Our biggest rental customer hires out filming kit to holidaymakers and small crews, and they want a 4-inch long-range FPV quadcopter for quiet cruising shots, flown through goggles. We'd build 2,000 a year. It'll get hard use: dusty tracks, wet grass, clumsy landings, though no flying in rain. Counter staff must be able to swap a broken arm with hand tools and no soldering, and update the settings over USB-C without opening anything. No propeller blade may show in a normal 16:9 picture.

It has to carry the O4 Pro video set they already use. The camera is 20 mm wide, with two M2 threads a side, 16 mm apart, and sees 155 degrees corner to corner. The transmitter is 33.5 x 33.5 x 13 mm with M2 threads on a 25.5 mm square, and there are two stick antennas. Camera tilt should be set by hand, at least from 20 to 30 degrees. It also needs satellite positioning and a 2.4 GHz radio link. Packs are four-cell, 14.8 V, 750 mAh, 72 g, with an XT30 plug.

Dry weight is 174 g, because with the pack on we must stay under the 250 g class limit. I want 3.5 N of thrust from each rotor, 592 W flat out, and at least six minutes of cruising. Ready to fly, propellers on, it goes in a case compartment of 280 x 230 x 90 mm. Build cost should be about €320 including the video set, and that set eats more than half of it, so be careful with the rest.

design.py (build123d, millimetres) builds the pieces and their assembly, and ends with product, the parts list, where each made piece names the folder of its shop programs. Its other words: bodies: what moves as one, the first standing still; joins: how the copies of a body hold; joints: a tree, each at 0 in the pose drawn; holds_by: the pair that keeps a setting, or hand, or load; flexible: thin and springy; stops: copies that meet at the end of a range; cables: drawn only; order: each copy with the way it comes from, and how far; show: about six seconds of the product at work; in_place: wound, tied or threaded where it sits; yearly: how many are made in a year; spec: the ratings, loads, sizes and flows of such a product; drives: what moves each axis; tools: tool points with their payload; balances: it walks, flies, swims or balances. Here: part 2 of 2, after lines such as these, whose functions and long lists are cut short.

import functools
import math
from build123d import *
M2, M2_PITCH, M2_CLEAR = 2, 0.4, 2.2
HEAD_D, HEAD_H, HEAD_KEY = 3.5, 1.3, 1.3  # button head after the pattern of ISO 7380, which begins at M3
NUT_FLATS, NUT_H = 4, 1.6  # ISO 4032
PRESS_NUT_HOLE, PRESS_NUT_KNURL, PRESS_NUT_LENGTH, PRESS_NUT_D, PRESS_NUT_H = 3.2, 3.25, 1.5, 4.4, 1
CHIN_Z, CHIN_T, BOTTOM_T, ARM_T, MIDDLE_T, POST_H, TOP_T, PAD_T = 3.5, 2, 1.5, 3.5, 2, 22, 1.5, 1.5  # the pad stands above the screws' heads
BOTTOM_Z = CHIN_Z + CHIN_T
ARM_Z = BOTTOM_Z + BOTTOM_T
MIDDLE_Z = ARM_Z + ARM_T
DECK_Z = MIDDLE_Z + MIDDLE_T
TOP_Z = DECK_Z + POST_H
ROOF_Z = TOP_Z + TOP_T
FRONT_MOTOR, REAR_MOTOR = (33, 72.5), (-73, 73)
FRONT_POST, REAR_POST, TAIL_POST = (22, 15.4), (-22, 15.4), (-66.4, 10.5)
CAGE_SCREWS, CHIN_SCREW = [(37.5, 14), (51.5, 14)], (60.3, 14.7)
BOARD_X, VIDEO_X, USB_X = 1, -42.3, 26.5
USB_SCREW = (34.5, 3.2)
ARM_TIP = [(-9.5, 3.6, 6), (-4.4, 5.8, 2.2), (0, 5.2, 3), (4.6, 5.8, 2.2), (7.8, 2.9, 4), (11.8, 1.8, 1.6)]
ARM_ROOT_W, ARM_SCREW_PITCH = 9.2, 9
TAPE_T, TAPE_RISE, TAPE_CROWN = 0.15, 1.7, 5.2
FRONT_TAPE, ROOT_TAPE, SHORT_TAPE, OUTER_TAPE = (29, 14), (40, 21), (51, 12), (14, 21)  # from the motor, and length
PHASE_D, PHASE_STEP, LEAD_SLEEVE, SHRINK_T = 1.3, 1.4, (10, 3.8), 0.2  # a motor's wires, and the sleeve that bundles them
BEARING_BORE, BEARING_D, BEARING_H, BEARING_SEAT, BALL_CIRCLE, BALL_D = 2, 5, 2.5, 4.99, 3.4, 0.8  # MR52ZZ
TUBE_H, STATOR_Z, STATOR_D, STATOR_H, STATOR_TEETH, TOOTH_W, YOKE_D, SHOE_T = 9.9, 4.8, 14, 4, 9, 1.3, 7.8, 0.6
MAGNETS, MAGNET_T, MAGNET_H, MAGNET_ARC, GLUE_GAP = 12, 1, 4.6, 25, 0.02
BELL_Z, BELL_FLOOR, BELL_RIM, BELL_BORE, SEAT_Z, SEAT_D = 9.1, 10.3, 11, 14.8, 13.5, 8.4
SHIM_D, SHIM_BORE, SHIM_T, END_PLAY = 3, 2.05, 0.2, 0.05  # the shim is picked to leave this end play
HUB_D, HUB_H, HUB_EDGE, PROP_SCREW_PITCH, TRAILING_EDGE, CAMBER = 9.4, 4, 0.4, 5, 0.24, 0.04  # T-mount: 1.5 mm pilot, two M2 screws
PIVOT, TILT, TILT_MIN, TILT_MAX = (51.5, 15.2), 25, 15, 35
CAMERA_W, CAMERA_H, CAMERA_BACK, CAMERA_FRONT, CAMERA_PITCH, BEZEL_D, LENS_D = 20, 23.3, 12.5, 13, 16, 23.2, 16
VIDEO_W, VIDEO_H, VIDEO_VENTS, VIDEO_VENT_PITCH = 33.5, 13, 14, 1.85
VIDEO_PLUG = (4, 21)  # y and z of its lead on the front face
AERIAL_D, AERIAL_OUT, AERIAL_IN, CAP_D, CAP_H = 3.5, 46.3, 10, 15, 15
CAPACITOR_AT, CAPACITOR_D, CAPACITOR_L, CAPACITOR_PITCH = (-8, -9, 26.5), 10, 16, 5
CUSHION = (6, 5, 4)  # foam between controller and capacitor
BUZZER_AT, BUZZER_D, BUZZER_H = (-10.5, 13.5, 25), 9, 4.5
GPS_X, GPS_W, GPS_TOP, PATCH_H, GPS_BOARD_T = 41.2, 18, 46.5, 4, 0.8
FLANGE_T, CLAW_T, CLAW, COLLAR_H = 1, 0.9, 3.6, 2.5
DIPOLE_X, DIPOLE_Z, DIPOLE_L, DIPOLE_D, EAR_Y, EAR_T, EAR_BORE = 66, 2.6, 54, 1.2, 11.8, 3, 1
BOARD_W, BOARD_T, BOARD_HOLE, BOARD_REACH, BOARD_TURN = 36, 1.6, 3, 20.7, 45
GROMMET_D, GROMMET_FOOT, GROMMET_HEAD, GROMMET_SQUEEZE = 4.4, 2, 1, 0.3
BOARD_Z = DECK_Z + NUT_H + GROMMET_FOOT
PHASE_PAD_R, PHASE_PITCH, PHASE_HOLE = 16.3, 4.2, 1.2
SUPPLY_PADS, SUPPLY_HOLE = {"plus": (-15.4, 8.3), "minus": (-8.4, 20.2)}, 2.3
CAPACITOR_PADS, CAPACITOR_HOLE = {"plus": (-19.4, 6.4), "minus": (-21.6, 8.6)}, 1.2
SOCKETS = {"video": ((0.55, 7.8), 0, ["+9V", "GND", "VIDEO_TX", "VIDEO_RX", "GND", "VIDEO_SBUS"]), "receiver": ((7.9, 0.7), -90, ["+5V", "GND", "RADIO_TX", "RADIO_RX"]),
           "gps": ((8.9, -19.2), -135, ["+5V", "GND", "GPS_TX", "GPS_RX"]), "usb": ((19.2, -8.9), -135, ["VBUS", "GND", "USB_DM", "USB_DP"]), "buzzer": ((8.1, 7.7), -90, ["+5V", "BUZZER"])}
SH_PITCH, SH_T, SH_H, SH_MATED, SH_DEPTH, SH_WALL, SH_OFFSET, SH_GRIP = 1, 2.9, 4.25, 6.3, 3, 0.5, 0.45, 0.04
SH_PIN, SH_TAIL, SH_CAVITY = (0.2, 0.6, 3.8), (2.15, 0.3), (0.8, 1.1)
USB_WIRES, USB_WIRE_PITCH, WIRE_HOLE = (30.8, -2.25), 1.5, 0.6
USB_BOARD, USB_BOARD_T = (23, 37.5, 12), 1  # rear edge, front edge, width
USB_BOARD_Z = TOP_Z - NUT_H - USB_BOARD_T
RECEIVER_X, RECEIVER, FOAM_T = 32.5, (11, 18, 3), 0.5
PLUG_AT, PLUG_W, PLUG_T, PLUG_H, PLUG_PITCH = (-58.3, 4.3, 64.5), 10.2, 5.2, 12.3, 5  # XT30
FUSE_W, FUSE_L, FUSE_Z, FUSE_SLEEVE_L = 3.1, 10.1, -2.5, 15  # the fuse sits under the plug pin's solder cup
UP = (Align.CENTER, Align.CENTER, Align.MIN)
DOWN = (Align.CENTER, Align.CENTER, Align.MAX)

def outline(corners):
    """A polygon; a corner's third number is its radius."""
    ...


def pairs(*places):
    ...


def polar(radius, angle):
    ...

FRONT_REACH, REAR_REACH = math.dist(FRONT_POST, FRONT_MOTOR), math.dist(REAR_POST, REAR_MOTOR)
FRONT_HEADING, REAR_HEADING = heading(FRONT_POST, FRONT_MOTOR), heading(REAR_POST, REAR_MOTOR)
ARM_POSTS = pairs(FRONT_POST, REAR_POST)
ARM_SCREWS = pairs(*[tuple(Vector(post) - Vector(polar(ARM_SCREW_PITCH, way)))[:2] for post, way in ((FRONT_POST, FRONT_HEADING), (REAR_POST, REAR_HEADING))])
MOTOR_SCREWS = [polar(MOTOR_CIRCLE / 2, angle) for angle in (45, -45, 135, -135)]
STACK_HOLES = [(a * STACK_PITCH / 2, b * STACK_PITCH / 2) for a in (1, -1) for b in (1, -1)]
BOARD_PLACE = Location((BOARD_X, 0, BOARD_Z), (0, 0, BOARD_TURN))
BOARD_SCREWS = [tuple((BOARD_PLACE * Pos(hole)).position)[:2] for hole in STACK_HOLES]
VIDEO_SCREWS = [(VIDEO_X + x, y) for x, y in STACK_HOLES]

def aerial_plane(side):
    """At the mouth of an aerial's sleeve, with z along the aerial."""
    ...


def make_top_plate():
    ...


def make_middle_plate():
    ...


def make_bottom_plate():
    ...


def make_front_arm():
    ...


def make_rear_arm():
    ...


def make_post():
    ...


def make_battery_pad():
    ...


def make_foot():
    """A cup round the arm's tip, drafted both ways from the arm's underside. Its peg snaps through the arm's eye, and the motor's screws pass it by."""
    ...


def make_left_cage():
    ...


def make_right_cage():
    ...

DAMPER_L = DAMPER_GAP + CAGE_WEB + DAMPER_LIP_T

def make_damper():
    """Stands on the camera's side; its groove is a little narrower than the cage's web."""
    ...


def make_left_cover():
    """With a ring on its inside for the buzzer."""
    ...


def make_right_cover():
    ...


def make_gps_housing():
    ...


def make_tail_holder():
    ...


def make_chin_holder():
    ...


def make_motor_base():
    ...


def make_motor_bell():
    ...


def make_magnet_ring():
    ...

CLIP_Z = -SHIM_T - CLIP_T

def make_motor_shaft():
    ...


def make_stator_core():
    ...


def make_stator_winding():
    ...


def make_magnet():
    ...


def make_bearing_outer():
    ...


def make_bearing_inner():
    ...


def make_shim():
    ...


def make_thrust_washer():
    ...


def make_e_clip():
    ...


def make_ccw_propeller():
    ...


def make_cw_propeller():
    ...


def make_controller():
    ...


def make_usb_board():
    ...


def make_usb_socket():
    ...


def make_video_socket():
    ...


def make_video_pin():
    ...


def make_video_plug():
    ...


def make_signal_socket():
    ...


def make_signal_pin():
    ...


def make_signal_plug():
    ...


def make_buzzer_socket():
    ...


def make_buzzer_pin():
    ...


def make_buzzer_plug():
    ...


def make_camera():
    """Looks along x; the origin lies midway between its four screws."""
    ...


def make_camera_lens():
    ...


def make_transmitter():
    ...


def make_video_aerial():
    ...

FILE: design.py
def make_dipole():
    with BuildPart() as dipole:
        with BuildSketch(Plane.XZ):
            tip = DIPOLE_L / 2
            add(outline([(0, 0), (1.6, 0), (1.6, 3.6), (2.1, 3.6, 0.3), (2.1, 5.6, 0.3), (1.3, 5.6), (1.3, 6.6), (1.7, 6.6, 0.3), (1.7, 8, 0.3), (DIPOLE_D / 2, 8),
                         (DIPOLE_D / 2, tip - 6.5), (1.1, tip - 6.5, 0.4), (1.1, tip, 0.9), (0, tip)]))
        revolve(axis=Axis.Z)
        mirror(about=Plane.XY)
        with BuildSketch():
            RectangleRounded(4.8, 4.4, 1)
        extrude(amount=2.4, both=True)
    return dipole.part


def make_gps_module():
    with BuildPart() as module:
        with BuildSketch():
            RectangleRounded(GPS_W, GPS_W, 1)
        extrude(amount=-PATCH_H - GPS_BOARD_T)
        with Locations((0, 3, -PATCH_H - GPS_BOARD_T)):  # the receiver's shield
            Box(13, 9, 1.8, align=DOWN)
    return module.part


def make_gps_plug():
    with BuildPart() as plug:
        Box(6, 4.2, 2.9, align=DOWN)
        with Locations((0, -2.1, -1.45)), GridLocations(1, 0, 4, 1):
            Box(0.8, 1, 1.2, mode=Mode.SUBTRACT)
    return plug.part


def make_receiver():
    with BuildPart() as receiver:
        Box(*RECEIVER, align=UP)
        fillet(receiver.edges().filter_by(Axis.Y), 0.8)
    return receiver.part


def make_foam_tape():
    with BuildPart() as tape:
        Box(RECEIVER[0] - 2, RECEIVER[1] - 2, FOAM_T, align=UP)
    return tape.part


def make_buzzer():
    with BuildPart() as buzzer:
        Cylinder(BUZZER_D / 2, BUZZER_H, align=UP)
        chamfer(buzzer.edges().group_by(Axis.Z)[-1], 0.3)
        Cylinder(1, 1, align=UP, mode=Mode.SUBTRACT)
    return buzzer.part


def make_capacitor():
    with BuildPart() as can:
        Cylinder(CAPACITOR_D / 2, CAPACITOR_L, align=UP)
        fillet(can.edges().filter_by(GeomType.CIRCLE), 0.6)
        with Locations((0, 0, 2.2)):
            Torus(CAPACITOR_D / 2 + 0.3, 0.8, mode=Mode.SUBTRACT)
    return can.part


def make_cushion():
    with BuildPart() as cushion:
        Box(*CUSHION, align=UP)
    return cushion.part


def make_battery_plug():
    half, thick = PLUG_W / 2, PLUG_T / 2
    with BuildPart() as plug:
        with BuildSketch() as shell:
            add(outline([(-thick, -half, 0.5), (thick, -half, 0.5), (thick, half, 1.9), (-thick, half, 1.9)]))
        extrude(amount=PLUG_H)
        with BuildSketch(Plane.XY.offset(PLUG_H)):
            add(outline([(0.6 - thick, 0.6 - half), (thick - 0.6, 0.6 - half), (thick - 0.6, half - 0.6, 1.3), (0.6 - thick, half - 0.6, 1.3)]))
        extrude(amount=-7, mode=Mode.SUBTRACT)
        with Locations(*pairs((0, PLUG_PITCH / 2))):
            Hole(1, PLUG_H)
        with Locations((thick, -0.7, 2.4), (-thick, -0.7, 2.4)):  # grips
            Box(0.6, 7, 2.6, mode=Mode.SUBTRACT)
    return plug.part


def make_plug_pin():
    with BuildPart() as pin:
        Cylinder(1, PLUG_H - 0.8, align=UP)
        fillet(pin.edges().group_by(Axis.Z)[-1], 0.7)
        Cylinder(1.4, 2.5, align=DOWN)  # solder cup
    return pin.part


def make_shrink_sleeve():
    with BuildPart() as tube:
        Cylinder(1.85, 6, align=DOWN)
        Cylinder(1.4, 2.5, align=DOWN, mode=Mode.SUBTRACT)
        with Locations((0, 0, -2.5)):
            Cylinder(1.55, 3.5, align=DOWN, mode=Mode.SUBTRACT)
    return tube.part


def make_fuse():
    with BuildPart() as fuse:
        Box(FUSE_W, FUSE_W, FUSE_L, align=DOWN)
    return fuse.part


def make_fuse_sleeve():
    """Over the pin's solder cup, the fuse and the end of the lead."""
    with BuildPart() as tube:
        Box(FUSE_W + 2 * SHRINK_T, FUSE_W + 2 * SHRINK_T, FUSE_SLEEVE_L, align=DOWN)
        Box(FUSE_W, FUSE_W, FUSE_SLEEVE_L, align=DOWN, mode=Mode.SUBTRACT)
    return tube.part


def make_lead_sleeve():
    start, length = LEAD_SLEEVE
    with BuildPart() as tube:
        with BuildSketch(Plane.YZ.offset(-start)):
            with Locations((0, PHASE_D / 2 + SHRINK_T)):
                SlotCenterToCenter(2 * PHASE_STEP, PHASE_D + 2 * SHRINK_T)
                SlotCenterToCenter(2 * PHASE_STEP, PHASE_D, mode=Mode.SUBTRACT)
        extrude(amount=-length)
    return tube.part


def make_grommet():
    with BuildPart() as grommet:
        Cylinder(BOARD_HOLE / 2, BOARD_T, align=UP)
        Cylinder(GROMMET_D / 2, GROMMET_FOOT, align=DOWN)
        with Locations((0, 0, BOARD_T)):
            Cylinder(GROMMET_D / 2, GROMMET_HEAD, align=UP)
        Hole(M2 / 2 + 0.05)
    return grommet.part


def tape(reach, start, length):
    """Clear tape wound round an arm and its three wires."""
    def section(distance, more):
        neck, half = ARM_TIP[0][:2]
        half += (ARM_ROOT_W / 2 - half) * (distance + neck) / (reach + neck) + more
        shape = [(half, -more), (half, ARM_T + more), (TAPE_CROWN / 2 + more, ARM_T + TAPE_RISE + more)]
        return Plane.YZ.offset(-distance) * outline(shape + [(-y, z) for y, z in reversed(shape)])
    with BuildPart() as wrap:
        loft([section(start, TAPE_T), section(start + length, TAPE_T)])
        loft([section(start, 0), section(start + length, 0)], mode=Mode.SUBTRACT)
    return wrap.part


def make_front_tape():
    return tape(FRONT_REACH, *FRONT_TAPE)


def make_root_tape():
    return tape(REAR_REACH, *ROOT_TAPE)


def make_short_tape():
    return tape(REAR_REACH, *SHORT_TAPE)


def make_outer_tape():
    return tape(REAR_REACH, *OUTER_TAPE)


def button_screw(length):
    with BuildPart() as screw:
        with BuildSketch(Plane.XZ):
            with BuildLine():
                Polyline((1, HEAD_H), (0, HEAD_H), (0, -length), (M2 / 2 - 0.25, -length), (M2 / 2, 0.25 - length), (M2 / 2, 0), (HEAD_D / 2, 0), (HEAD_D / 2, 0.25))
                RadiusArc((HEAD_D / 2, 0.25), (1, HEAD_H), -1.6)
            make_face()
        revolve(axis=Axis.Z)
        with BuildSketch(Plane.XY.offset(HEAD_H)):
            RegularPolygon(HEAD_KEY / 2, 6, major_radius=False)
        extrude(amount=-0.9, mode=Mode.SUBTRACT)
    return screw.part


def make_screw_m2x6():
    return button_screw(6)


def make_screw_m2x7():
    return button_screw(7)


def make_screw_m2x8():
    return button_screw(8)


def make_screw_m2x10():
    return button_screw(10)


def make_screw_m2x12():
    return button_screw(12)


def make_nut():
    with BuildPart() as nut:
        with BuildSketch():
            RegularPolygon(NUT_FLATS / 2, 6, major_radius=False)
        extrude(amount=NUT_H)
        Hole(M2 / 2)
    return nut.part


def make_press_nut():
    with BuildPart() as nut:
        Cylinder(PRESS_NUT_D / 2, PRESS_NUT_H, align=UP)
        Cylinder(PRESS_NUT_KNURL / 2, PRESS_NUT_LENGTH, align=DOWN)
        Hole(M2 / 2)
    return nut.part


# ---------------------------------------------------------------- places
# The rotors, anticlockwise from the rear right: name, place, the arm's heading, the blades' heading, turning sense from above
ROTORS = [("rear right", (REAR_MOTOR[0], -REAR_MOTOR[1]), -REAR_HEADING, -25, 1), ("front right", (FRONT_MOTOR[0], -FRONT_MOTOR[1]), -FRONT_HEADING, 47, -1),
          ("front left", FRONT_MOTOR, FRONT_HEADING, 114, 1), ("rear left", REAR_MOTOR, REAR_HEADING, 48, -1)]
ARMS = [Location((*at, ARM_Z), (0, 0, way)) for name, at, way, blades, sense in ROTORS]
BLANKS = [place if place.position.Y > 0 else place * Location((0, 0, ARM_T), (180, 0, 0)) for place in ARMS]  # the right arms lie turned over
STATORS = [place * Pos(0, 0, ARM_T) for place in ARMS]
BELLS = [Location((*at, MIDDLE_Z), (0, 0, blades)) for name, at, way, blades, sense in ROTORS]
CAMERA_PLACE = Location((PIVOT[0], 0, PIVOT[1]), (0, -TILT, 0)) * Pos(0, 0, CAMERA_PITCH / 2)
DAMPERS = [CAMERA_PLACE * Location((0, side * CAMERA_W / 2, z), (-90 * side, 0, 0)) for z in (-CAMERA_PITCH / 2, CAMERA_PITCH / 2) for side in (1, -1)]
PLUG_PLACE = Location(PLUG_AT)
PLUG_PINS = [PLUG_PLACE * Pos(0, side * PLUG_PITCH / 2, 0) for side in (-1, 1)]
SOCKET_PLACES = {name: BOARD_PLACE * Location((*at, BOARD_T), (0, 0, angle)) for name, (at, angle, nets) in SOCKETS.items()}
SIGNAL_SOCKETS = [SOCKET_PLACES[name] for name in ("receiver", "gps", "usb")]
POSTS = ARM_POSTS + pairs(TAIL_POST)
UNDER = Rot(180, 0, 0)

if __name__ == "__main__":
    screw6, screw7, screw8, screw10, screw12 = make_screw_m2x6(), make_screw_m2x7(), make_screw_m2x8(), make_screw_m2x10(), make_screw_m2x12()
    front_arm, rear_arm, post, foot, damper, nut, press_nut = make_front_arm(), make_rear_arm(), make_post(), make_foot(), make_damper(), make_nut(), make_press_nut()
    base, core, winding, bell, ring, shaft = make_motor_base(), make_stator_core(), make_stator_winding(), make_motor_bell(), make_magnet_ring(), make_motor_shaft()
    magnet, outer, inner, shim, washer, clip = make_magnet(), make_bearing_outer(), make_bearing_inner(), make_shim(), make_thrust_washer(), make_e_clip()
    ccw, cw, aerial, grommet, front_tape, pin, shrink = make_ccw_propeller(), make_cw_propeller(), make_video_aerial(), make_grommet(), make_front_tape(), make_plug_pin(), make_shrink_sleeve()
    socket, signal_pin, plug, video_pin, buzzer_pin, lead_sleeve = make_signal_socket(), make_signal_pin(), make_signal_plug(), make_video_pin(), make_buzzer_pin(), make_lead_sleeve()
    assembly = Compound(children=[
        Location((0, 0, MIDDLE_Z)) * make_middle_plate(),  # Middle plate-1
        Location((0, 0, BOTTOM_Z)) * make_bottom_plate(),  # Bottom plate-1
        Location((0, 0, TOP_Z)) * make_top_plate(),  # Top plate-1
        *[place * front_arm for place in BLANKS[1:3]],  # Front arm
        *[place * rear_arm for place in BLANKS[::3]],  # Rear arm
        *[Location((*at, DECK_Z)) * post for at in POSTS],  # Post
        *[Location((*at, DECK_Z)) * press_nut for at in ARM_SCREWS],  # Press nut
        *[place * foot for place in ARMS],  # Foot
        Location((0, 0, ROOF_Z)) * make_battery_pad(),  # Battery pad-1
        Location() * make_left_cage(),  # Left cage-1
        Location() * make_right_cage(),  # Right cage-1
        Location() * make_left_cover(),  # Left cover-1
        Location() * make_right_cover(),  # Right cover-1
        Location() * make_gps_housing(),  # GPS housing-1
        Location() * make_tail_holder(),  # Tail holder-1
        Location() * make_chin_holder(),  # Chin holder-1
        *[place * base for place in STATORS],  # Motor base
        *[place * core for place in STATORS],  # Stator core
        *[place * winding for place in STATORS],  # Stator winding
        *[place * Pos(0, 0, z) * outer for place in STATORS for z in (0, TUBE_H - BEARING_H)],  # Bearing outer
        *[place * Pos(0, 0, z) * inner for place in BELLS for z in (0, TUBE_H - BEARING_H)],  # Bearing inner
        *[place * bell for place in BELLS],  # Motor bell
        *[place * ring for place in BELLS],  # Magnet ring
        *[place * Rot(0, 0, k * 360 / MAGNETS - MAGNET_ARC / 2) * magnet for place in BELLS for k in range(MAGNETS)],  # Magnet
        *[place * shaft for place in BELLS],  # Motor shaft
        *[place * Pos(0, 0, TUBE_H) * washer for place in BELLS],  # Thrust washer
        *[place * Pos(0, 0, -SHIM_T) * shim for place in BELLS],  # Shim
        *[place * Pos(0, 0, CLIP_Z) * clip for place in BELLS],  # E-clip
        *[place * Pos(0, 0, SEAT_Z) * ccw for place in BELLS[0::2]],  # CCW propeller
        *[place * Pos(0, 0, SEAT_Z) * cw for place in BELLS[1::2]],  # CW propeller
        CAMERA_PLACE * make_camera(),  # Camera-1
        CAMERA_PLACE * make_camera_lens(),  # Camera lens-1
        *[place * damper for place in DAMPERS],  # Damper
        Location((VIDEO_X, 0, DECK_Z)) * make_transmitter(),  # Transmitter-1
        *[aerial_plane(side).location * aerial for side in (1, -1)],  # Video aerial
        Location((DIPOLE_X, 0, DIPOLE_Z), (90, 0, 0)) * make_dipole(),  # Dipole-1
        BOARD_PLACE * make_controller(),  # Controller-1
        *[Location((*at, BOARD_Z)) * grommet for at in BOARD_SCREWS],  # Grommet
        SOCKET_PLACES["video"] * make_video_socket(),  # Video socket-1
        *[SOCKET_PLACES["video"] * way * video_pin for way in GridLocations(SH_PITCH, 0, 6, 1)],  # Video pin
        SOCKET_PLACES["video"] * make_video_plug(),  # Video plug-1
        *[place * socket for place in SIGNAL_SOCKETS],  # Signal socket
        *[place * way * signal_pin for place in SIGNAL_SOCKETS for way in GridLocations(SH_PITCH, 0, 4, 1)],  # Signal pin
        *[place * plug for place in SIGNAL_SOCKETS],  # Signal plug
        SOCKET_PLACES["buzzer"] * make_buzzer_socket(),  # Buzzer socket-1
        *[SOCKET_PLACES["buzzer"] * way * buzzer_pin for way in GridLocations(SH_PITCH, 0, 2, 1)],  # Buzzer pin
        SOCKET_PLACES["buzzer"] * make_buzzer_plug(),  # Buzzer plug-1
        Location((0, 0, USB_BOARD_Z)) * make_usb_board(),  # USB board-1
        Location((USB_X, 0, USB_BOARD_Z + USB_BOARD_T)) * make_usb_socket(),  # USB socket-1
        Location((GPS_X, 0, GPS_TOP)) * make_gps_module(),  # GPS module-1
        Location((GPS_X, -4, GPS_TOP - PATCH_H - GPS_BOARD_T)) * make_gps_plug(),  # GPS plug-1
        Location((RECEIVER_X, 0, ARM_Z)) * make_foam_tape(),  # Foam tape-1
        Location((RECEIVER_X, 0, ARM_Z + FOAM_T)) * make_receiver(),  # Receiver-1
        Location(BUZZER_AT, (-90, 0, 0)) * make_buzzer(),  # Buzzer-1
        Location(CAPACITOR_AT, (0, 90, 0)) * make_capacitor(),  # Capacitor-1
        Location((BOARD_X, CAPACITOR_AT[1], BOARD_Z + BOARD_T)) * make_cushion(),  # Cushion-1
        PLUG_PLACE * make_battery_plug(),  # Battery plug-1
        *[place * pin for place in PLUG_PINS],  # Plug pin
        PLUG_PINS[1] * shrink,  # Shrink sleeve-1
        PLUG_PINS[0] * Pos(0, 0, FUSE_Z) * make_fuse(),  # Fuse-1
        PLUG_PINS[0] * make_fuse_sleeve(),  # Fuse sleeve-1
        *[place * lead_sleeve for place in STATORS],  # Lead sleeve
        *[place * front_tape for place in ARMS[1:3]],  # Front tape
        ARMS[0] * make_root_tape(),  # Root tape-1
        ARMS[3] * make_short_tape(),  # Short tape-1
        ARMS[3] * make_outer_tape(),  # Outer tape-1
        *[Location((*at, ROOF_Z)) * screw6 for at in POSTS],  # Screw M2x6
        *[Location((*at, ROOF_Z + FLANGE_T)) * screw6 for at in pairs(*CAGE_SCREWS)],  # Screw M2x6
        *[Location((*at, ROOF_Z)) * screw6 for at in pairs(USB_SCREW)],  # Screw M2x6
        *[Location((*at, MIDDLE_Z)) * UNDER * screw6 for at in pairs(TAIL_POST) + VIDEO_SCREWS],  # Screw M2x6
        *[place * Pos(0, 0, DAMPER_L) * screw6 for place in DAMPERS],  # Screw M2x6
        *[place * Pos(at) * UNDER * screw6 for place in ARMS for at in MOTOR_SCREWS],  # Screw M2x6
        *[place * Pos(side * PROP_SCREW_PITCH / 2, 0, SEAT_Z + HUB_H) * screw7 for place in BELLS for side in (1, -1)],  # Screw M2x7
        *[Location((*at, CHIN_Z)) * UNDER * screw7 for at in pairs(CHIN_SCREW)],  # Screw M2x7
        *[Location((*at, BOTTOM_Z)) * UNDER * screw8 for at in ARM_SCREWS],  # Screw M2x8
        *[Location((*at, MIDDLE_Z)) * UNDER * screw10 for at in BOARD_SCREWS],  # Screw M2x10
        *[Location((*at, BOTTOM_Z)) * UNDER * screw12 for at in ARM_POSTS],  # Screw M2x12
        *[Location((*at, z)) * nut for z in (DECK_Z, BOARD_Z + BOARD_T + GROMMET_HEAD - GROMMET_SQUEEZE) for at in BOARD_SCREWS],  # Nut
        *[Location((*at, z)) * nut for z in (TOP_Z - NUT_H, USB_BOARD_Z - NUT_H) for at in pairs(USB_SCREW)],  # Nut
    ])


# ---------------------------------------------------------------- wiring
WIRE_COLOURS = {"black": "#18181a", "red": "#e0281c", "yellow": "#d9b821", "white": "#e8e8e4", "green": "#2f7d55"}


def edge_point(edge, radius, across):
    """A place on the controller, in its own coordinates, measured from its middle towards one of its four edges."""
    return tuple(Vector(radius, across).rotate(Axis.Z, 90 * edge))[:2]


def point(place, *at):
    return (place * Pos(*at)).position


def cable(d, colour, points, start=None, end=None, body="frame"):
    """A cable through the points; it leaves the first, which is on body, along start, and reaches the last along end."""
    points = [Vector(p) for p in points]
    steps = [b - a for a, b in zip(points, points[1:])]
    ways = [Vector(start or steps[0]), *[a.normalized() * b.length + b.normalized() * a.length for a, b in zip(steps, steps[1:])], Vector(end or steps[-1])]
    return {"d": d, "finish": WIRE_COLOURS[colour] + " rubber",
            "through": [[body if k == 0 else "frame", [round(v, 2) for v in p], [round(v, 3) for v in way.normalized()]] for k, (p, way) in enumerate(zip(points, ways))]}


def motor_wires(front, side):
    """Three phases along the top of an arm, round the post, and in to the pads beneath the controller."""
    stator, wires = STATORS[2 if front else 3], []
    for k in range(3):
        across = (1 - k) * PHASE_STEP
        pad = point(BOARD_PLACE, *edge_point(0 if front else 1, PHASE_PAD_R, (1 - k) * PHASE_PITCH), -0.7)
        run = [point(stator, -distance, across, PHASE_D / 2 + SHRINK_T) for distance in (LEAD_SLEEVE[0], LEAD_SLEEVE[0] + 0.8, sum(LEAD_SLEEVE), *((20, 32, 43) if front else (20, 40, 56, 63)))]
        if front:
            turn = [Vector(*FRONT_POST, z) + Vector(polar(4.4 + 1.4 * k, angle)) for angle, z in ((0, 13.6), (-45, 14), (-90, 14.3))]
            bend = [(24.9 + 1.4 * k, 21.6, 12.6), *turn, *[(15.5, 12, 14.6)][k:]]
        else:
            bend = [Vector(*REAR_POST, z) + Vector(polar(radius + 1.4 * k, angle)) for radius, angle, z in ((5.6, 124 - 8 * k, 13), (4.6, 60, 13.4), (5.6 + 0.4 * k, 6 + 10 * k, 14))]
        points = [point(stator, -5.4, across, STATOR_Z - 0.9), *run, *bend, pad]
        start, end = points[1] - points[0] - Vector(0, 0, 3), pad - Vector(points[-2]) + Vector(0, 0, 4)
        points, (start, end) = [[(x, side * y, z) for x, y, z in places] for places in (points, (start, end))]
        wires.append(cable(PHASE_D, "black", points, start, end))
    return wires


def harness(socket, colours, stations, end, d=0.7):
    """Wires that rise from a socket's pins, through its plug. Each station is a place on the bundle's middle, and the step from one wire to the next."""
    ranks = [k - (len(colours) - 1) / 2 for k in range(len(colours))]
    return [cable(d, colour, [*[point(SOCKET_PLACES[socket], rank * SH_PITCH, SH_OFFSET, z) for z in (SH_PIN[2], SH_MATED)], *[Vector(at) + rank * Vector(step) for at, step in stations]], (0, 0, 1), end)
            for rank, colour in zip(ranks, colours)]


def battery_lead(pole, colour, pin, y):
    """The plus lead ends at the fuse, the minus lead at its pin."""
    pad = point(BOARD_PLACE, *SUPPLY_PADS[pole], BOARD_T)
    way = point(pin, 0, 0, 1) - pin.position
    if pole == "plus":
        last = [point(pin, 0, 0, FUSE_Z - FUSE_L - 3), point(pin, 0, 0, FUSE_Z - FUSE_L)]
    else:
        last = [(-58, (y + 5 * pin.position.Y) / 6, 50), point(pin, 0, 0, -6.5), point(pin, 0, 0, -2.5)]
    return cable(3, colour, [pad, (pad.X - 3.2, pad.Y * 0.92, 25.2), (pad.X - 10.6, pad.Y * 0.66, 28.7), (-38, y + pad.Y * 0.12, 30.4), (-46.5, y, 35), (-55, y + 1.2, 41.5),
                             *last], (0, 0, 1), way)


def capacitor_lead(pole, colour, side):
    return cable(1.8, colour, [point(BOARD_PLACE, *CAPACITOR_PADS[pole], BOARD_T), Vector(CAPACITOR_AT) + (0, side * CAPACITOR_PITCH / 2, 0)], (0, 0, 1), (1, 0, 0))


SIGNAL = ("red", "black", "yellow", "white")
GPS_PLUG_Z = GPS_TOP - PATCH_H - GPS_BOARD_T - 1.45

# Supply: a 4S pack (14.8 V, 16.8 V full, up to 40 A) through the XT30 plug, a 40 A fuse on its plus pin and two 16 AWG leads to the controller. The pack is not part of the craft.
# Across it, beside the battery's pads: 470 uF on two short 20 AWG leads, and an 18 V suppressor diode. The return passes a shunt of 0.25 milliohm.
# Pack rail: four three-phase bridges on the controller; each feeds its motor (7 A steady, 10 A peak) by three soldered wires, and reads its position from them.
# 9 V, 2 A, from a converter on the controller: the bridges' gate drivers, and the video transmitter by a plug of six wires; that feeds the camera by its own cable, and each aerial by a coaxial lead.
# 5 V, 2 A, from a second converter or from the USB board, each through its own diode, so that USB never feeds the pack rail: GPS module, receiver and buzzer, each on its own plug.
# 3.3 V, 0.5 A, on the controller only: flight processor, gyro, barometer, log memory, current amplifier and the four motors' processors.
# There is no brake, encoder or stop button: the radio's arming switch, or loss of its signal, stops the bridges, and pulling the plug isolates the craft.
# The controller measures the pack's voltage and current. It holds the throttle to 40 A in all, shows amps and charge used in the goggles, and warns by buzzer before the cells run flat.
# The leads to the USB board, GPS module and buzzer lie in loops, so that roof, housing and cover lift clear before their plugs are pulled.
CABLES = [
    *[wire for front in (True, False) for side in (1, -1) for wire in motor_wires(front, side)],
    battery_lead("plus", "red", PLUG_PINS[0], -0.8), battery_lead("minus", "black", PLUG_PINS[1], 2.6),
    capacitor_lead("plus", "red", -1), capacitor_lead("minus", "black", 1),
    *harness("video", ("red", "black", "yellow", "green", "black", "white"), [((-8, 5.6, 28.4), (0.3, 0.85, 0.2)), ((-13.4, 4.6, 26.8), (0, 0.9, 0)), ((-19, 3.9, 22.4), (0, 0.9, 0)),
                                                                              ((VIDEO_X + VIDEO_W / 2, *VIDEO_PLUG), (0, 1, 0))], (-1, 0, 0), 0.8),
    *harness("receiver", SIGNAL, [((9.4, 8.2, 27.6), (0.5, -0.7, 0)), ((15, 10.4, 25.6), (0, -0.5, -0.6)), ((21, 11.3, 22.2), (0, 0, -0.8)), ((28, 9.4, 19.5), (-0.4, -0.5, -0.5)),
                                  ((RECEIVER_X - 1.5, 4, ARM_Z + FOAM_T + RECEIVER[2]), (0, -1.3, 0))], (0, 0, -1)),
    *harness("gps", SIGNAL, [((24.3, -8, 27.2), (0, -0.8, 0)), ((27.2, -9, 24), (0, -0.8, 0)), ((27.4, -9.5, 16.5), (0, -0.8, 0)), ((30.5, -10, 13.4), (0, -0.8, 0)), ((33.6, -10.2, 16.5), (0, -0.8, 0)),
                             ((33, -9.8, 25), (0, -0.8, 0)), ((35.2, -9.3, 30.4), (0.3, -0.8, -0.2)), ((40, -8.6, 33.2), (0.7, -0.4, -0.2)), ((GPS_X, -8.3, 37.6), (1, 0, 0)),
                             ((GPS_X, -5.6, GPS_PLUG_Z), (1, 0, 0))], (0, 1, 0)),
    *harness("usb", ("red", "black", "yellow", "green"), [((19.6, 8.6, 28.6), (0, -0.8, 0)), ((14, 12.4, 31), (0, -0.8, 0)), ((5.6, 12.6, 31.2), (0, -0.8, 0)), ((1, 7.8, 31), (0.8, 0, 0)),
                                                         ((5.6, 3, 30.8), (0, 0.8, 0)), ((16, 2.4, 29.6), (0, 0.8, 0)), ((27, -1.4, 27.6), (0, 1.2, 0)),
                                                         ((*USB_WIRES, USB_BOARD_Z), (0, USB_WIRE_PITCH, 0))], (0, 0, 1)),
    *harness("buzzer", ("red", "black"), [((-1.4, 12.2, 29.4), (0, -0.8, 0)), ((-7, 11.6, 31.2), (0, -0.8, 0)), ((-14.2, 10.6, 30.4), (0, -0.8, 0)), ((-16.6, 9.6, 26.4), (0, -0.8, 0)),
                                          ((-13.6, 9.6, 23.4), (0.6, -0.8, 0)), ((BUZZER_AT[0], BUZZER_AT[1], BUZZER_AT[2] - 2), (3, 0, 0))], (0, 1, 0)),
    cable(2, "black", [point(CAMERA_PLACE, -CAMERA_BACK, 0, 5), (26, 0, 20.8), (16, -0.5, 24.5), (4, -1, 28), (-8, -0.5, 26.5), (-17, 0, 22.8), (VIDEO_X + VIDEO_W / 2, 0, 21)], polar(-1, TILT)[:1] + (0,) + polar(-1, TILT)[1:], (-1, 0, 0), "camera"),
    *[cable(1.1, "black", [point(aerial_plane(side).location, 0, 0, -AERIAL_IN), point(aerial_plane(side).location, 0, 0, -AERIAL_IN - 5), (-66, side * 4.5, 21), (VIDEO_X - VIDEO_W / 2, side * 5, 19)], end=(1, 0, 0))
      for side in (1, -1)],
    cable(0.8, "black", [(RECEIVER_X + RECEIVER[0] / 2, 0, 8), (41, 0, 7.5), (44.5, 0, 7.2), (50, 0, 5), (57, 0, 3.2), (DIPOLE_X - 2.4, 0, DIPOLE_Z)], end=(1, 0, 0)),
]


# ---------------------------------------------------------------- product
def copies(name, first, last=None):
    return [f"{name}-{n}" for n in range(first, (last or first) + 1)]


def of_motor(n, name, each=1):
    return copies(name, (n - 1) * each + 1, n * each)


def propeller_of(n):
    return f"{'CCW' if n % 2 else 'CW'} propeller-{(n + 1) // 2}"


def put(names, way=(0, 0, 1), travel=20):
    return {"put": names, "from": [round(v, 4) for v in way], "travel": travel}


def thread(male, start, end):
    return {"male": male, "d": M2, "pitch": M2_PITCH, "from": list(start), "to": list(end)}


def motor_steps(n):
    outer, inner = of_motor(n, "Bearing outer", 2), of_motor(n, "Bearing inner", 2)
    # Once its glue has set, each rotor is balanced to grade G6.3 with epoxy putty inside the bell's rim
    return [{"group": f"rotor {n}", "steps": [{"put": of_motor(n, "Motor bell")}, put(of_motor(n, "Motor shaft")), put(of_motor(n, "Magnet ring")),
                                              put(of_motor(n, "Magnet", MAGNETS), BELOW), put(of_motor(n, "Thrust washer"), BELOW)]},
            {"group": f"motor {n}", "steps": [{"put": of_motor(n, "Motor base")}, put([outer[0], inner[0]], BELOW), put([outer[1], inner[1]]),
                                              put(of_motor(n, "Stator core") + of_motor(n, "Stator winding")), put([f"@rotor {n}"]), put(of_motor(n, "Shim"), BELOW),
                                              put(of_motor(n, "E-clip"), (*polar(-1, ROTORS[n - 1][3]), 0), 12)]}]


BELOW, LEFT, RIGHT, MOTORS = (0, 0, -1), (0, 1, 0), (0, -1, 0), (1, 2, 3, 4)
CARBON = {"material": "carbon fibre", "finish": "#1c1c1e plastic"}  # epoxy sheet, its fibres along the arm
PHENOLIC = {"material": "phenolic laminate", "finish": "#1c1c1e plastic"}
PRINTED = {"material": "PA12", "finish": "#2b2b2d plastic"}
SUPPLE = {"material": "TPU", "finish": "#232325 plastic"}
ANODISED = {"material": "aluminium 7075-T6", "finish": "black anodised"}
STEEL = {"material": "stainless steel 304", "finish": "stainless steel"}
TITANIUM = {"material": "titanium grade 5", "finish": "steel"}
CAMERA = "FPV camera DJI O4 Pro, 1/1.3 inch, 155 degrees"
STATOR = "wound brushless motor stator 1404, 9 teeth, 3000 KV, 16.8 V 12 A"
BEARING = "shielded ball bearing MR52ZZ, 2 x 5 x 2.5"
PLUG = "XT30 battery plug, male, 30 A, 40 A peak"
GPS = "GPS module 18 x 18 with patch antenna, 5 V 50 mA"
TAPE = {"material": "PET", "finish": "#55544f plastic", "flexible": True}
CONNECTOR, CONTACT = {"material": "PA6", "finish": "black plastic"}, {"material": "brass C360", "finish": "gold"}
SOCKET_PARTS = copies("Video socket", 1) + copies("Video pin", 1, 6) + copies("Signal socket", 1, 3) + copies("Signal pin", 1, 12) + copies("Buzzer socket", 1) + copies("Buzzer pin", 1, 2)
VIDEO_SOCKET, SIGNAL_SOCKET, BUZZER_SOCKET = [f"socket JST SH BM0{ways}B-SRSS-TB, {ways} ways, upright, 1 A" for ways in (6, 4, 2)]
PROPELLER = {"material": "PC", "finish": "#bcbcb7 plastic"}  # smoke grey and translucent
PACK_VOLTS, RPM_PER_VOLT = 14.8, 3000
STEADY_AMPS, PEAK_AMPS, THRUST = 7, 10, 3.5  # of one motor, with its thrust in N; estimates
TORQUE_PER_AMP = 60 / (2 * math.pi * RPM_PER_VOLT)

product = {
    "name": "4-inch long-range FPV quadcopter",
    "yearly": 2000,
    "pieces": {
        "Top plate": {"folder": "top_plate", **PHENOLIC},
        "Middle plate": {"folder": "middle_plate", **PHENOLIC},
        "Bottom plate": {"folder": "bottom_plate", **PHENOLIC},
        "Front arm": {"folder": "front_arm", **CARBON},
        "Rear arm": {"folder": "rear_arm", **CARBON},
        "Post": {"folder": "post", **ANODISED},
        "Left cage": {"folder": "left_cage", **ANODISED},
        "Right cage": {"folder": "right_cage", **ANODISED},
        "Left cover": {"folder": "left_cover", **PRINTED},
        "Right cover": {"folder": "right_cover", **PRINTED},
        "GPS housing": {"folder": "gps_housing", **PRINTED},
        "Tail holder": {"folder": "tail_holder", **SUPPLE},
        "Chin holder": {"folder": "chin_holder", **SUPPLE},
        "Foot": {"folder": "foot", **SUPPLE},
        "Damper": {"folder": "damper", "material": "silicone", "finish": "black rubber"},
        "Battery pad": {"folder": "battery_pad", "material": "silicone", "finish": "#f0f1f3 plastic"},  # sheet with an adhesive back
        "Motor base": {"folder": "motor_base", **ANODISED},
        "Motor bell": {"folder": "motor_bell", **ANODISED},
        "Magnet ring": {"folder": "magnet_ring", "material": "free-cutting steel 11SMnPb30", "finish": "#74847f paint"},
        "Motor shaft": {"folder": "motor_shaft", "material": "stainless steel 420", "finish": "stainless steel"},
        "CCW propeller": {"bought": "propeller 4024, 4 x 2.4 inches, two blades, T-mount, anticlockwise, balanced", **PROPELLER},
        "CW propeller": {"bought": "propeller 4024, 4 x 2.4 inches, two blades, T-mount, clockwise, balanced", **PROPELLER},
        "Controller": {"folder": "controller", "material": "FR4", "finish": "black plastic"},
        "USB board": {"folder": "usb_board", "material": "FR4", "finish": "black plastic"},
        "Stator core": {"bought": STATOR, "material": "electrical steel M270-35A", "finish": "#3c4a3c paint", "grams": 2},
        "Stator winding": {"bought": STATOR, "material": "copper", "finish": "copper", "grams": 1.4},
        "Magnet": {"bought": "arc magnet N52H, 3.4 x 4.6 x 1", "material": "neodymium", "finish": "nickel", "grams": 0.12},
        "Bearing outer": {"bought": BEARING, "material": "bearing steel 100Cr6", "finish": "steel", "grams": 0.14},
        "Bearing inner": {"bought": BEARING, "material": "bearing steel 100Cr6", "finish": "steel", "grams": 0.06},
        "Thrust washer": {"bought": "brass shim washer 2 x 3 x 0.4", "material": "brass C260", "finish": "brass"},
        "Shim": {"bought": "brass shim washer 2 x 3 x 0.2", "material": "brass C260", "finish": "brass"},
        "E-clip": {"bought": "DIN6799 1.5"},
        "Camera": {"bought": CAMERA, "material": "aluminium 6061-T6", "finish": "#29292b paint", "grams": 14.5,
                   "threads": [thread(False, (0, side * CAMERA_W / 2, z), (0, side * (CAMERA_W / 2 - 2.6), z)) for side in (1, -1) for z in (CAMERA_PITCH / 2, -CAMERA_PITCH / 2)]},
        "Camera lens": {"bought": CAMERA, "material": "glass", "finish": "#0c1414 paint", "grams": 1.5},
        "Transmitter": {"bought": "video transmitter DJI O4 Pro, 7.4 to 26.4 V, 9 W", "material": "aluminium 6061-T6", "finish": "#29292b paint", "grams": 16,
                        "threads": [thread(False, (x, y, 0), (x, y, 5)) for x, y in STACK_HOLES]},
        "Video aerial": {"bought": "5.8 GHz video antenna DJI O4 Pro, with coaxial lead", "material": "ABS", "finish": "#29292b plastic", "grams": 2.1},
        "Dipole": {"bought": "2.4 GHz T antenna, with coaxial lead", "material": "PVC", "finish": "black plastic", "grams": 1},
        "GPS module": {"bought": GPS, "material": "ceramic", "finish": "#252527 plastic", "grams": 6.5},
        "GPS plug": {"bought": GPS, "material": "PA6", "finish": "#d8d4c4 plastic", "grams": 0.2},
        "Receiver": {"bought": "2.4 GHz ExpressLRS receiver in shrink sleeve, 5 V 0.1 A", "material": "FR4", "finish": "#202123 plastic", "grams": 0.9},
        "Foam tape": {"bought": "double-sided foam tape 9 x 16", "material": "foam", "finish": "black rubber"},
        "Buzzer": {"bought": "active buzzer 9 x 4.5, 5 V 30 mA", "material": "ABS", "finish": "black plastic", "grams": 0.8},
        "Capacitor": {"bought": "low-ESR electrolytic capacitor 470 uF 35 V, 10 x 16", "material": "aluminium 1050-H14", "finish": "#3a3a3c plastic", "grams": 2},
        "Cushion": {"bought": "double-sided foam pad 6 x 5 x 4", "material": "foam", "finish": "black rubber"},
        "Video socket": {"bought": VIDEO_SOCKET, **CONNECTOR},
        "Video pin": {"bought": VIDEO_SOCKET, **CONTACT},
        "Video plug": {"bought": "plug JST SHR-06V-S, 6 ways, crimped, 1 A", **CONNECTOR},
        "Signal socket": {"bought": SIGNAL_SOCKET, **CONNECTOR},
        "Signal pin": {"bought": SIGNAL_SOCKET, **CONTACT},
        "Signal plug": {"bought": "plug JST SHR-04V-S, 4 ways, crimped, 1 A", **CONNECTOR},
        "Buzzer socket": {"bought": BUZZER_SOCKET, **CONNECTOR},
        "Buzzer pin": {"bought": BUZZER_SOCKET, **CONTACT},
        "Buzzer plug": {"bought": "plug JST SHR-02V-S, 2 ways, crimped, 1 A", **CONNECTOR},
        "USB socket": {"bought": "USB-C receptacle, upright, 5 V 3 A", **STEEL, "grams": 0.5},
        "Battery plug": {"bought": PLUG, "material": "PA6", "finish": "#f2bf2c plastic", "grams": 0.4},
        "Plug pin": {"bought": PLUG, "material": "brass C360", "finish": "gold", "grams": 0.35},
        "Shrink sleeve": {"bought": "heat-shrink sleeve 4 mm, 6 long", "material": "HDPE", "finish": "black rubber", "flexible": True},
        "Fuse": {"bought": "surface-mount fuse 40 A, 10.1 x 3.1 x 3.1", "material": "ceramic", "finish": "#d8d4c4 plastic", "grams": 0.4},
        "Fuse sleeve": {"bought": "glue-lined heat-shrink sleeve 6 mm, 15 long", "material": "HDPE", "finish": "black rubber", "flexible": True},
        "Lead sleeve": {"bought": "heat-shrink sleeve 3 mm, 4 long", "material": "HDPE", "finish": "black rubber", "flexible": True},
        "Grommet": {"bought": "silicone grommet M2 for a 3 mm hole", "material": "silicone", "finish": "black rubber"},
        "Front tape": {"bought": "adhesive tape 14 wide", **TAPE},
        "Root tape": {"bought": "adhesive tape 21 wide, at the root", **TAPE},
        "Short tape": {"bought": "adhesive tape 12 wide", **TAPE},
        "Outer tape": {"bought": "adhesive tape 21 wide", **TAPE},
        **{f"Screw M2x{length}": {"bought": f"button head socket screw M2 x {length}, with nylon locking patch", **TITANIUM, "threads": [thread(True, (0, 0, 0), (0, 0, -length))]} for length in (6, 7, 8, 10, 12)},
        "Nut": {"bought": "ISO4032 M2"},
        "Press nut": {"bought": "knurled press nut M2 for a 3.2 mm hole", **STEEL, "threads": [thread(False, (0, 0, -PRESS_NUT_LENGTH), (0, 0, PRESS_NUT_H))]},
    },
    "bodies": {
        "frame": ["Middle plate-1"],
        **{f"{ROTORS[n - 1][0]} rotor": [*[f"{name}-{n}" for name in ("Motor bell", "Magnet ring", "Motor shaft", "Thrust washer", "Shim", "E-clip")], *of_motor(n, "Magnet", MAGNETS),
                                         *of_motor(n, "Bearing inner", 2), propeller_of(n), *of_motor(n, "Screw M2x7", 2)] for n in MOTORS},
        "camera": ["Camera-1", "Camera lens-1", *copies("Damper", 1, 4), *copies("Screw M2x6", 19, 22)],
    },
    "joins": [
        *[[nut, "Middle plate-1", "press"] for nut in copies("Press nut", 1, 4)],
        *[[bearing, f"Motor base-{n}", "press"] for n in MOTORS for bearing in of_motor(n, "Bearing outer", 2)],
        *[[magnet, f"Magnet ring-{n}", "glue"] for n in MOTORS for magnet in of_motor(n, "Magnet", MAGNETS)],
        *[[f"{one}-{n}", f"{other}-{n}", how] for n in MOTORS for one, other, how in
          (("Stator core", "Motor base", "glue"), ("Motor shaft", "Motor bell", "press"), ("Magnet ring", "Motor bell", "glue"), ("E-clip", "Motor shaft", "snap"))],
        *[[f"Foot-{n}", name, "snap"] for n, name in zip(MOTORS, ("Rear arm-1", "Front arm-1", "Front arm-2", "Rear arm-2"))],
        *[[grommet, "Controller-1", "snap"] for grommet in copies("Grommet", 1, 4)],
        *[[name, "Tail holder-1", "press"] for name in copies("Post", 5, 6) + copies("Video aerial", 1, 2)],
        *[[f"Post-{n}", f"{'Left' if n % 2 else 'Right'} cover-1", "press"] for n in range(1, 5)],
        ["Dipole-1", "Chin holder-1", "snap"], ["GPS module-1", "GPS housing-1", "snap"],
        *[[socket, "Controller-1", "solder"] for socket in SOCKET_PARTS],
        *[[f"Signal plug-{n}", f"Signal socket-{n}", "press"] for n in range(1, 4)], ["Video plug-1", "Video socket-1", "press"], ["Buzzer plug-1", "Buzzer socket-1", "press"],
        ["Cushion-1", "Controller-1", "glue"], ["Capacitor-1", "Cushion-1", "glue"],
        ["Buzzer-1", "Left cover-1", "glue"],  # a bead of elastic glue that peels off for repair
        ["Foam tape-1", "Bottom plate-1", "glue"], ["Receiver-1", "Foam tape-1", "glue"], ["Battery pad-1", "Top plate-1", "glue"], ["USB socket-1", "USB board-1", "solder"],
        ["Fuse-1", "Plug pin-1", "solder"],
        ["Shrink sleeve-1", "Plug pin-2", "crimp"], ["Fuse sleeve-1", "Fuse-1", "crimp"],  # shrunk on with hot air
        ["Front tape-1", "Front arm-1", "glue"], ["Front tape-2", "Front arm-2", "glue"], ["Root tape-1", "Rear arm-1", "glue"],
        ["Short tape-1", "Rear arm-2", "glue"], ["Outer tape-1", "Rear arm-2", "glue"],
    ],
    "joints": [
        *[{"name": name, "type": "hinge", "on": "frame", "moves": f"{name} rotor", "at": [*at, MIDDLE_Z], "axis": [0, 0, sense]} for name, at, way, blades, sense in ROTORS],
        {"name": "camera tilt", "type": "hinge", "on": "frame", "moves": "camera", "at": [PIVOT[0], 0, PIVOT[1]], "axis": [0, -1, 0], "range": [TILT_MIN - TILT, TILT_MAX - TILT],
         "holds_by": ["Damper-3", "Left cage-1"]},
    ],
    "stops": [{"joint": "camera tilt", "at": end - TILT, "between": ["Damper-3", "Left cage-1"]} for end in (TILT_MIN, TILT_MAX)],
    "drives": [{"joint": ROTORS[n - 1][0], "by": [f"Stator core-{n}", f"Magnet ring-{n}"], "rated": round(STEADY_AMPS * TORQUE_PER_AMP, 3), "peak": round(PEAK_AMPS * TORQUE_PER_AMP, 3),
                "speed": round(6 * RPM_PER_VOLT * PACK_VOLTS), "brake": False} for n in MOTORS],  # the speed without a propeller; with one the peak current is reached at 30,000 rpm
    "tools": [{"on": "Battery pad-1", "at": [-12, 0, ROOF_Z + PAD_T], "payload_kg": 0.072}],  # the pack; its strap passes between top plate and covers
    "balances": True,  # it hovers level; on the ground it rests 2 degrees nose up, on its rear feet and chin holder
    "cables": CABLES,
    "order": [
        *[step for n in MOTORS for step in motor_steps(n)],
        {"group": "controller", "steps": [{"put": ["Controller-1"]}, put(SOCKET_PARTS), put(copies("Grommet", 1, 4)),
                                          put(["Cushion-1"]), put(["Capacitor-1"])]},
        {"group": "left cage", "steps": [{"put": ["Left cage-1"]}, put(["Damper-1", "Damper-3"], RIGHT)]},
        {"group": "right cage", "steps": [{"put": ["Right cage-1"]}, put(["Damper-2", "Damper-4"], LEFT)]},
        {"group": "nose", "steps": [{"put": ["Camera-1", "Camera lens-1"]}, put(["@left cage"], LEFT), put(["Screw M2x6-19", "Screw M2x6-21"], LEFT),
                                    put(["@right cage"], RIGHT), put(["Screw M2x6-20", "Screw M2x6-22"], RIGHT)]},
        {"group": "left side", "steps": [{"put": ["Left cover-1"]}, put(["Buzzer-1"], RIGHT)]},
        {"group": "usb", "steps": [{"put": ["USB board-1"]}, put(["USB socket-1"])]},
        {"group": "roof", "steps": [{"put": ["Top plate-1"]}, put(copies("Screw M2x6", 11, 12)), put(copies("Nut", 9, 10), BELOW), put(["@usb"], BELOW), put(copies("Nut", 11, 12), BELOW)]},
        {"group": "gps", "steps": [{"put": ["GPS housing-1"]}, put(["GPS module-1", "GPS plug-1"], BELOW)]},
        {"group": "plug", "steps": [{"put": ["Battery plug-1", "Plug pin-1", "Plug pin-2"]}, put(["Fuse-1"], BELOW), put(["Shrink sleeve-1", "Fuse sleeve-1"], BELOW)]},
        {"group": "deck", "steps": [{"put": ["Middle plate-1"]}, put(copies("Press nut", 1, 4)), put(copies("Screw M2x10", 1, 4), BELOW), put(copies("Nut", 1, 4)),
                                    put(["Transmitter-1"]), put(copies("Screw M2x6", 15, 18), BELOW)]},
        {"put": ["Bottom plate-1"]}, put(copies("Screw M2x12", 1, 4), BELOW),  # these stand up as pilots for the arms and the deck
        put(copies("Front arm", 1, 2)), put(copies("Rear arm", 1, 2)), put(["@deck"]), put(copies("Screw M2x8", 1, 4), BELOW),
        put(copies("Post", 1, 6)), put(copies("Screw M2x6", 13, 14), BELOW),
        *[put([f"@motor {n}"]) for n in MOTORS], put(copies("Screw M2x6", 23, 38), BELOW), put(copies("Foot", 1, 4), BELOW), put(copies("Lead sleeve", 1, 4)),
        put(["@controller"], travel=30), put(copies("Nut", 5, 8)),  # motor wires and battery leads are soldered into their holes now, from above, with the body still open
        {"put": ["Front tape-1", "Front tape-2", "Root tape-1", "Short tape-1", "Outer tape-1"], "in_place": "wound"},
        put(["Foam tape-1"]), put(["Receiver-1"]), put(["Video plug-1", "Signal plug-1"]),
        put(["@nose"], travel=35), put(["Chin holder-1"], BELOW), put(copies("Screw M2x7", 9, 10), BELOW), put(["Dipole-1"], BELOW),
        put(["@left side"], travel=30), put(["Buzzer plug-1"]), put(["Right cover-1"], travel=30), put(["Tail holder-1"]),
        *[put([f"Video aerial-{n}"], aerial_plane(side).z_dir) for n, side in ((1, 1), (2, -1))],
        put(copies("Signal plug", 2, 3)),  # roof and GPS housing hang on their leads meanwhile
        put(["@roof"], travel=30), put(copies("Screw M2x6", 1, 6)), put(["@gps"]), put(copies("Screw M2x6", 7, 10)), put(["Battery pad-1"]),
        put(["@plug"]),  # it is soldered to its leads beforehand, and passes up through the top plate's window
        put([propeller_of(n) for n in MOTORS]), put(copies("Screw M2x7", 1, 8)),
    ],
    "show": [{"move": {"camera tilt": TILT_MAX - TILT}, "seconds": 0.7}, {"move": {"camera tilt": TILT_MIN - TILT}, "seconds": 0.8},
             {"move": {"camera tilt": 0, **{rotor[0]: 360 for rotor in ROTORS}}, "seconds": 1.5}, {"move": {rotor[0]: 2880 for rotor in ROTORS}, "seconds": 3.5, "steady": True}],
    "spec": {"grams": 174, "volts": PACK_VOLTS, "watts": round(4 * PEAK_AMPS * PACK_VOLTS), "loads": [{"on": f"Motor base-{n}", "newtons": THRUST, "way": [0, 0, 1]} for n in MOTORS]},
}
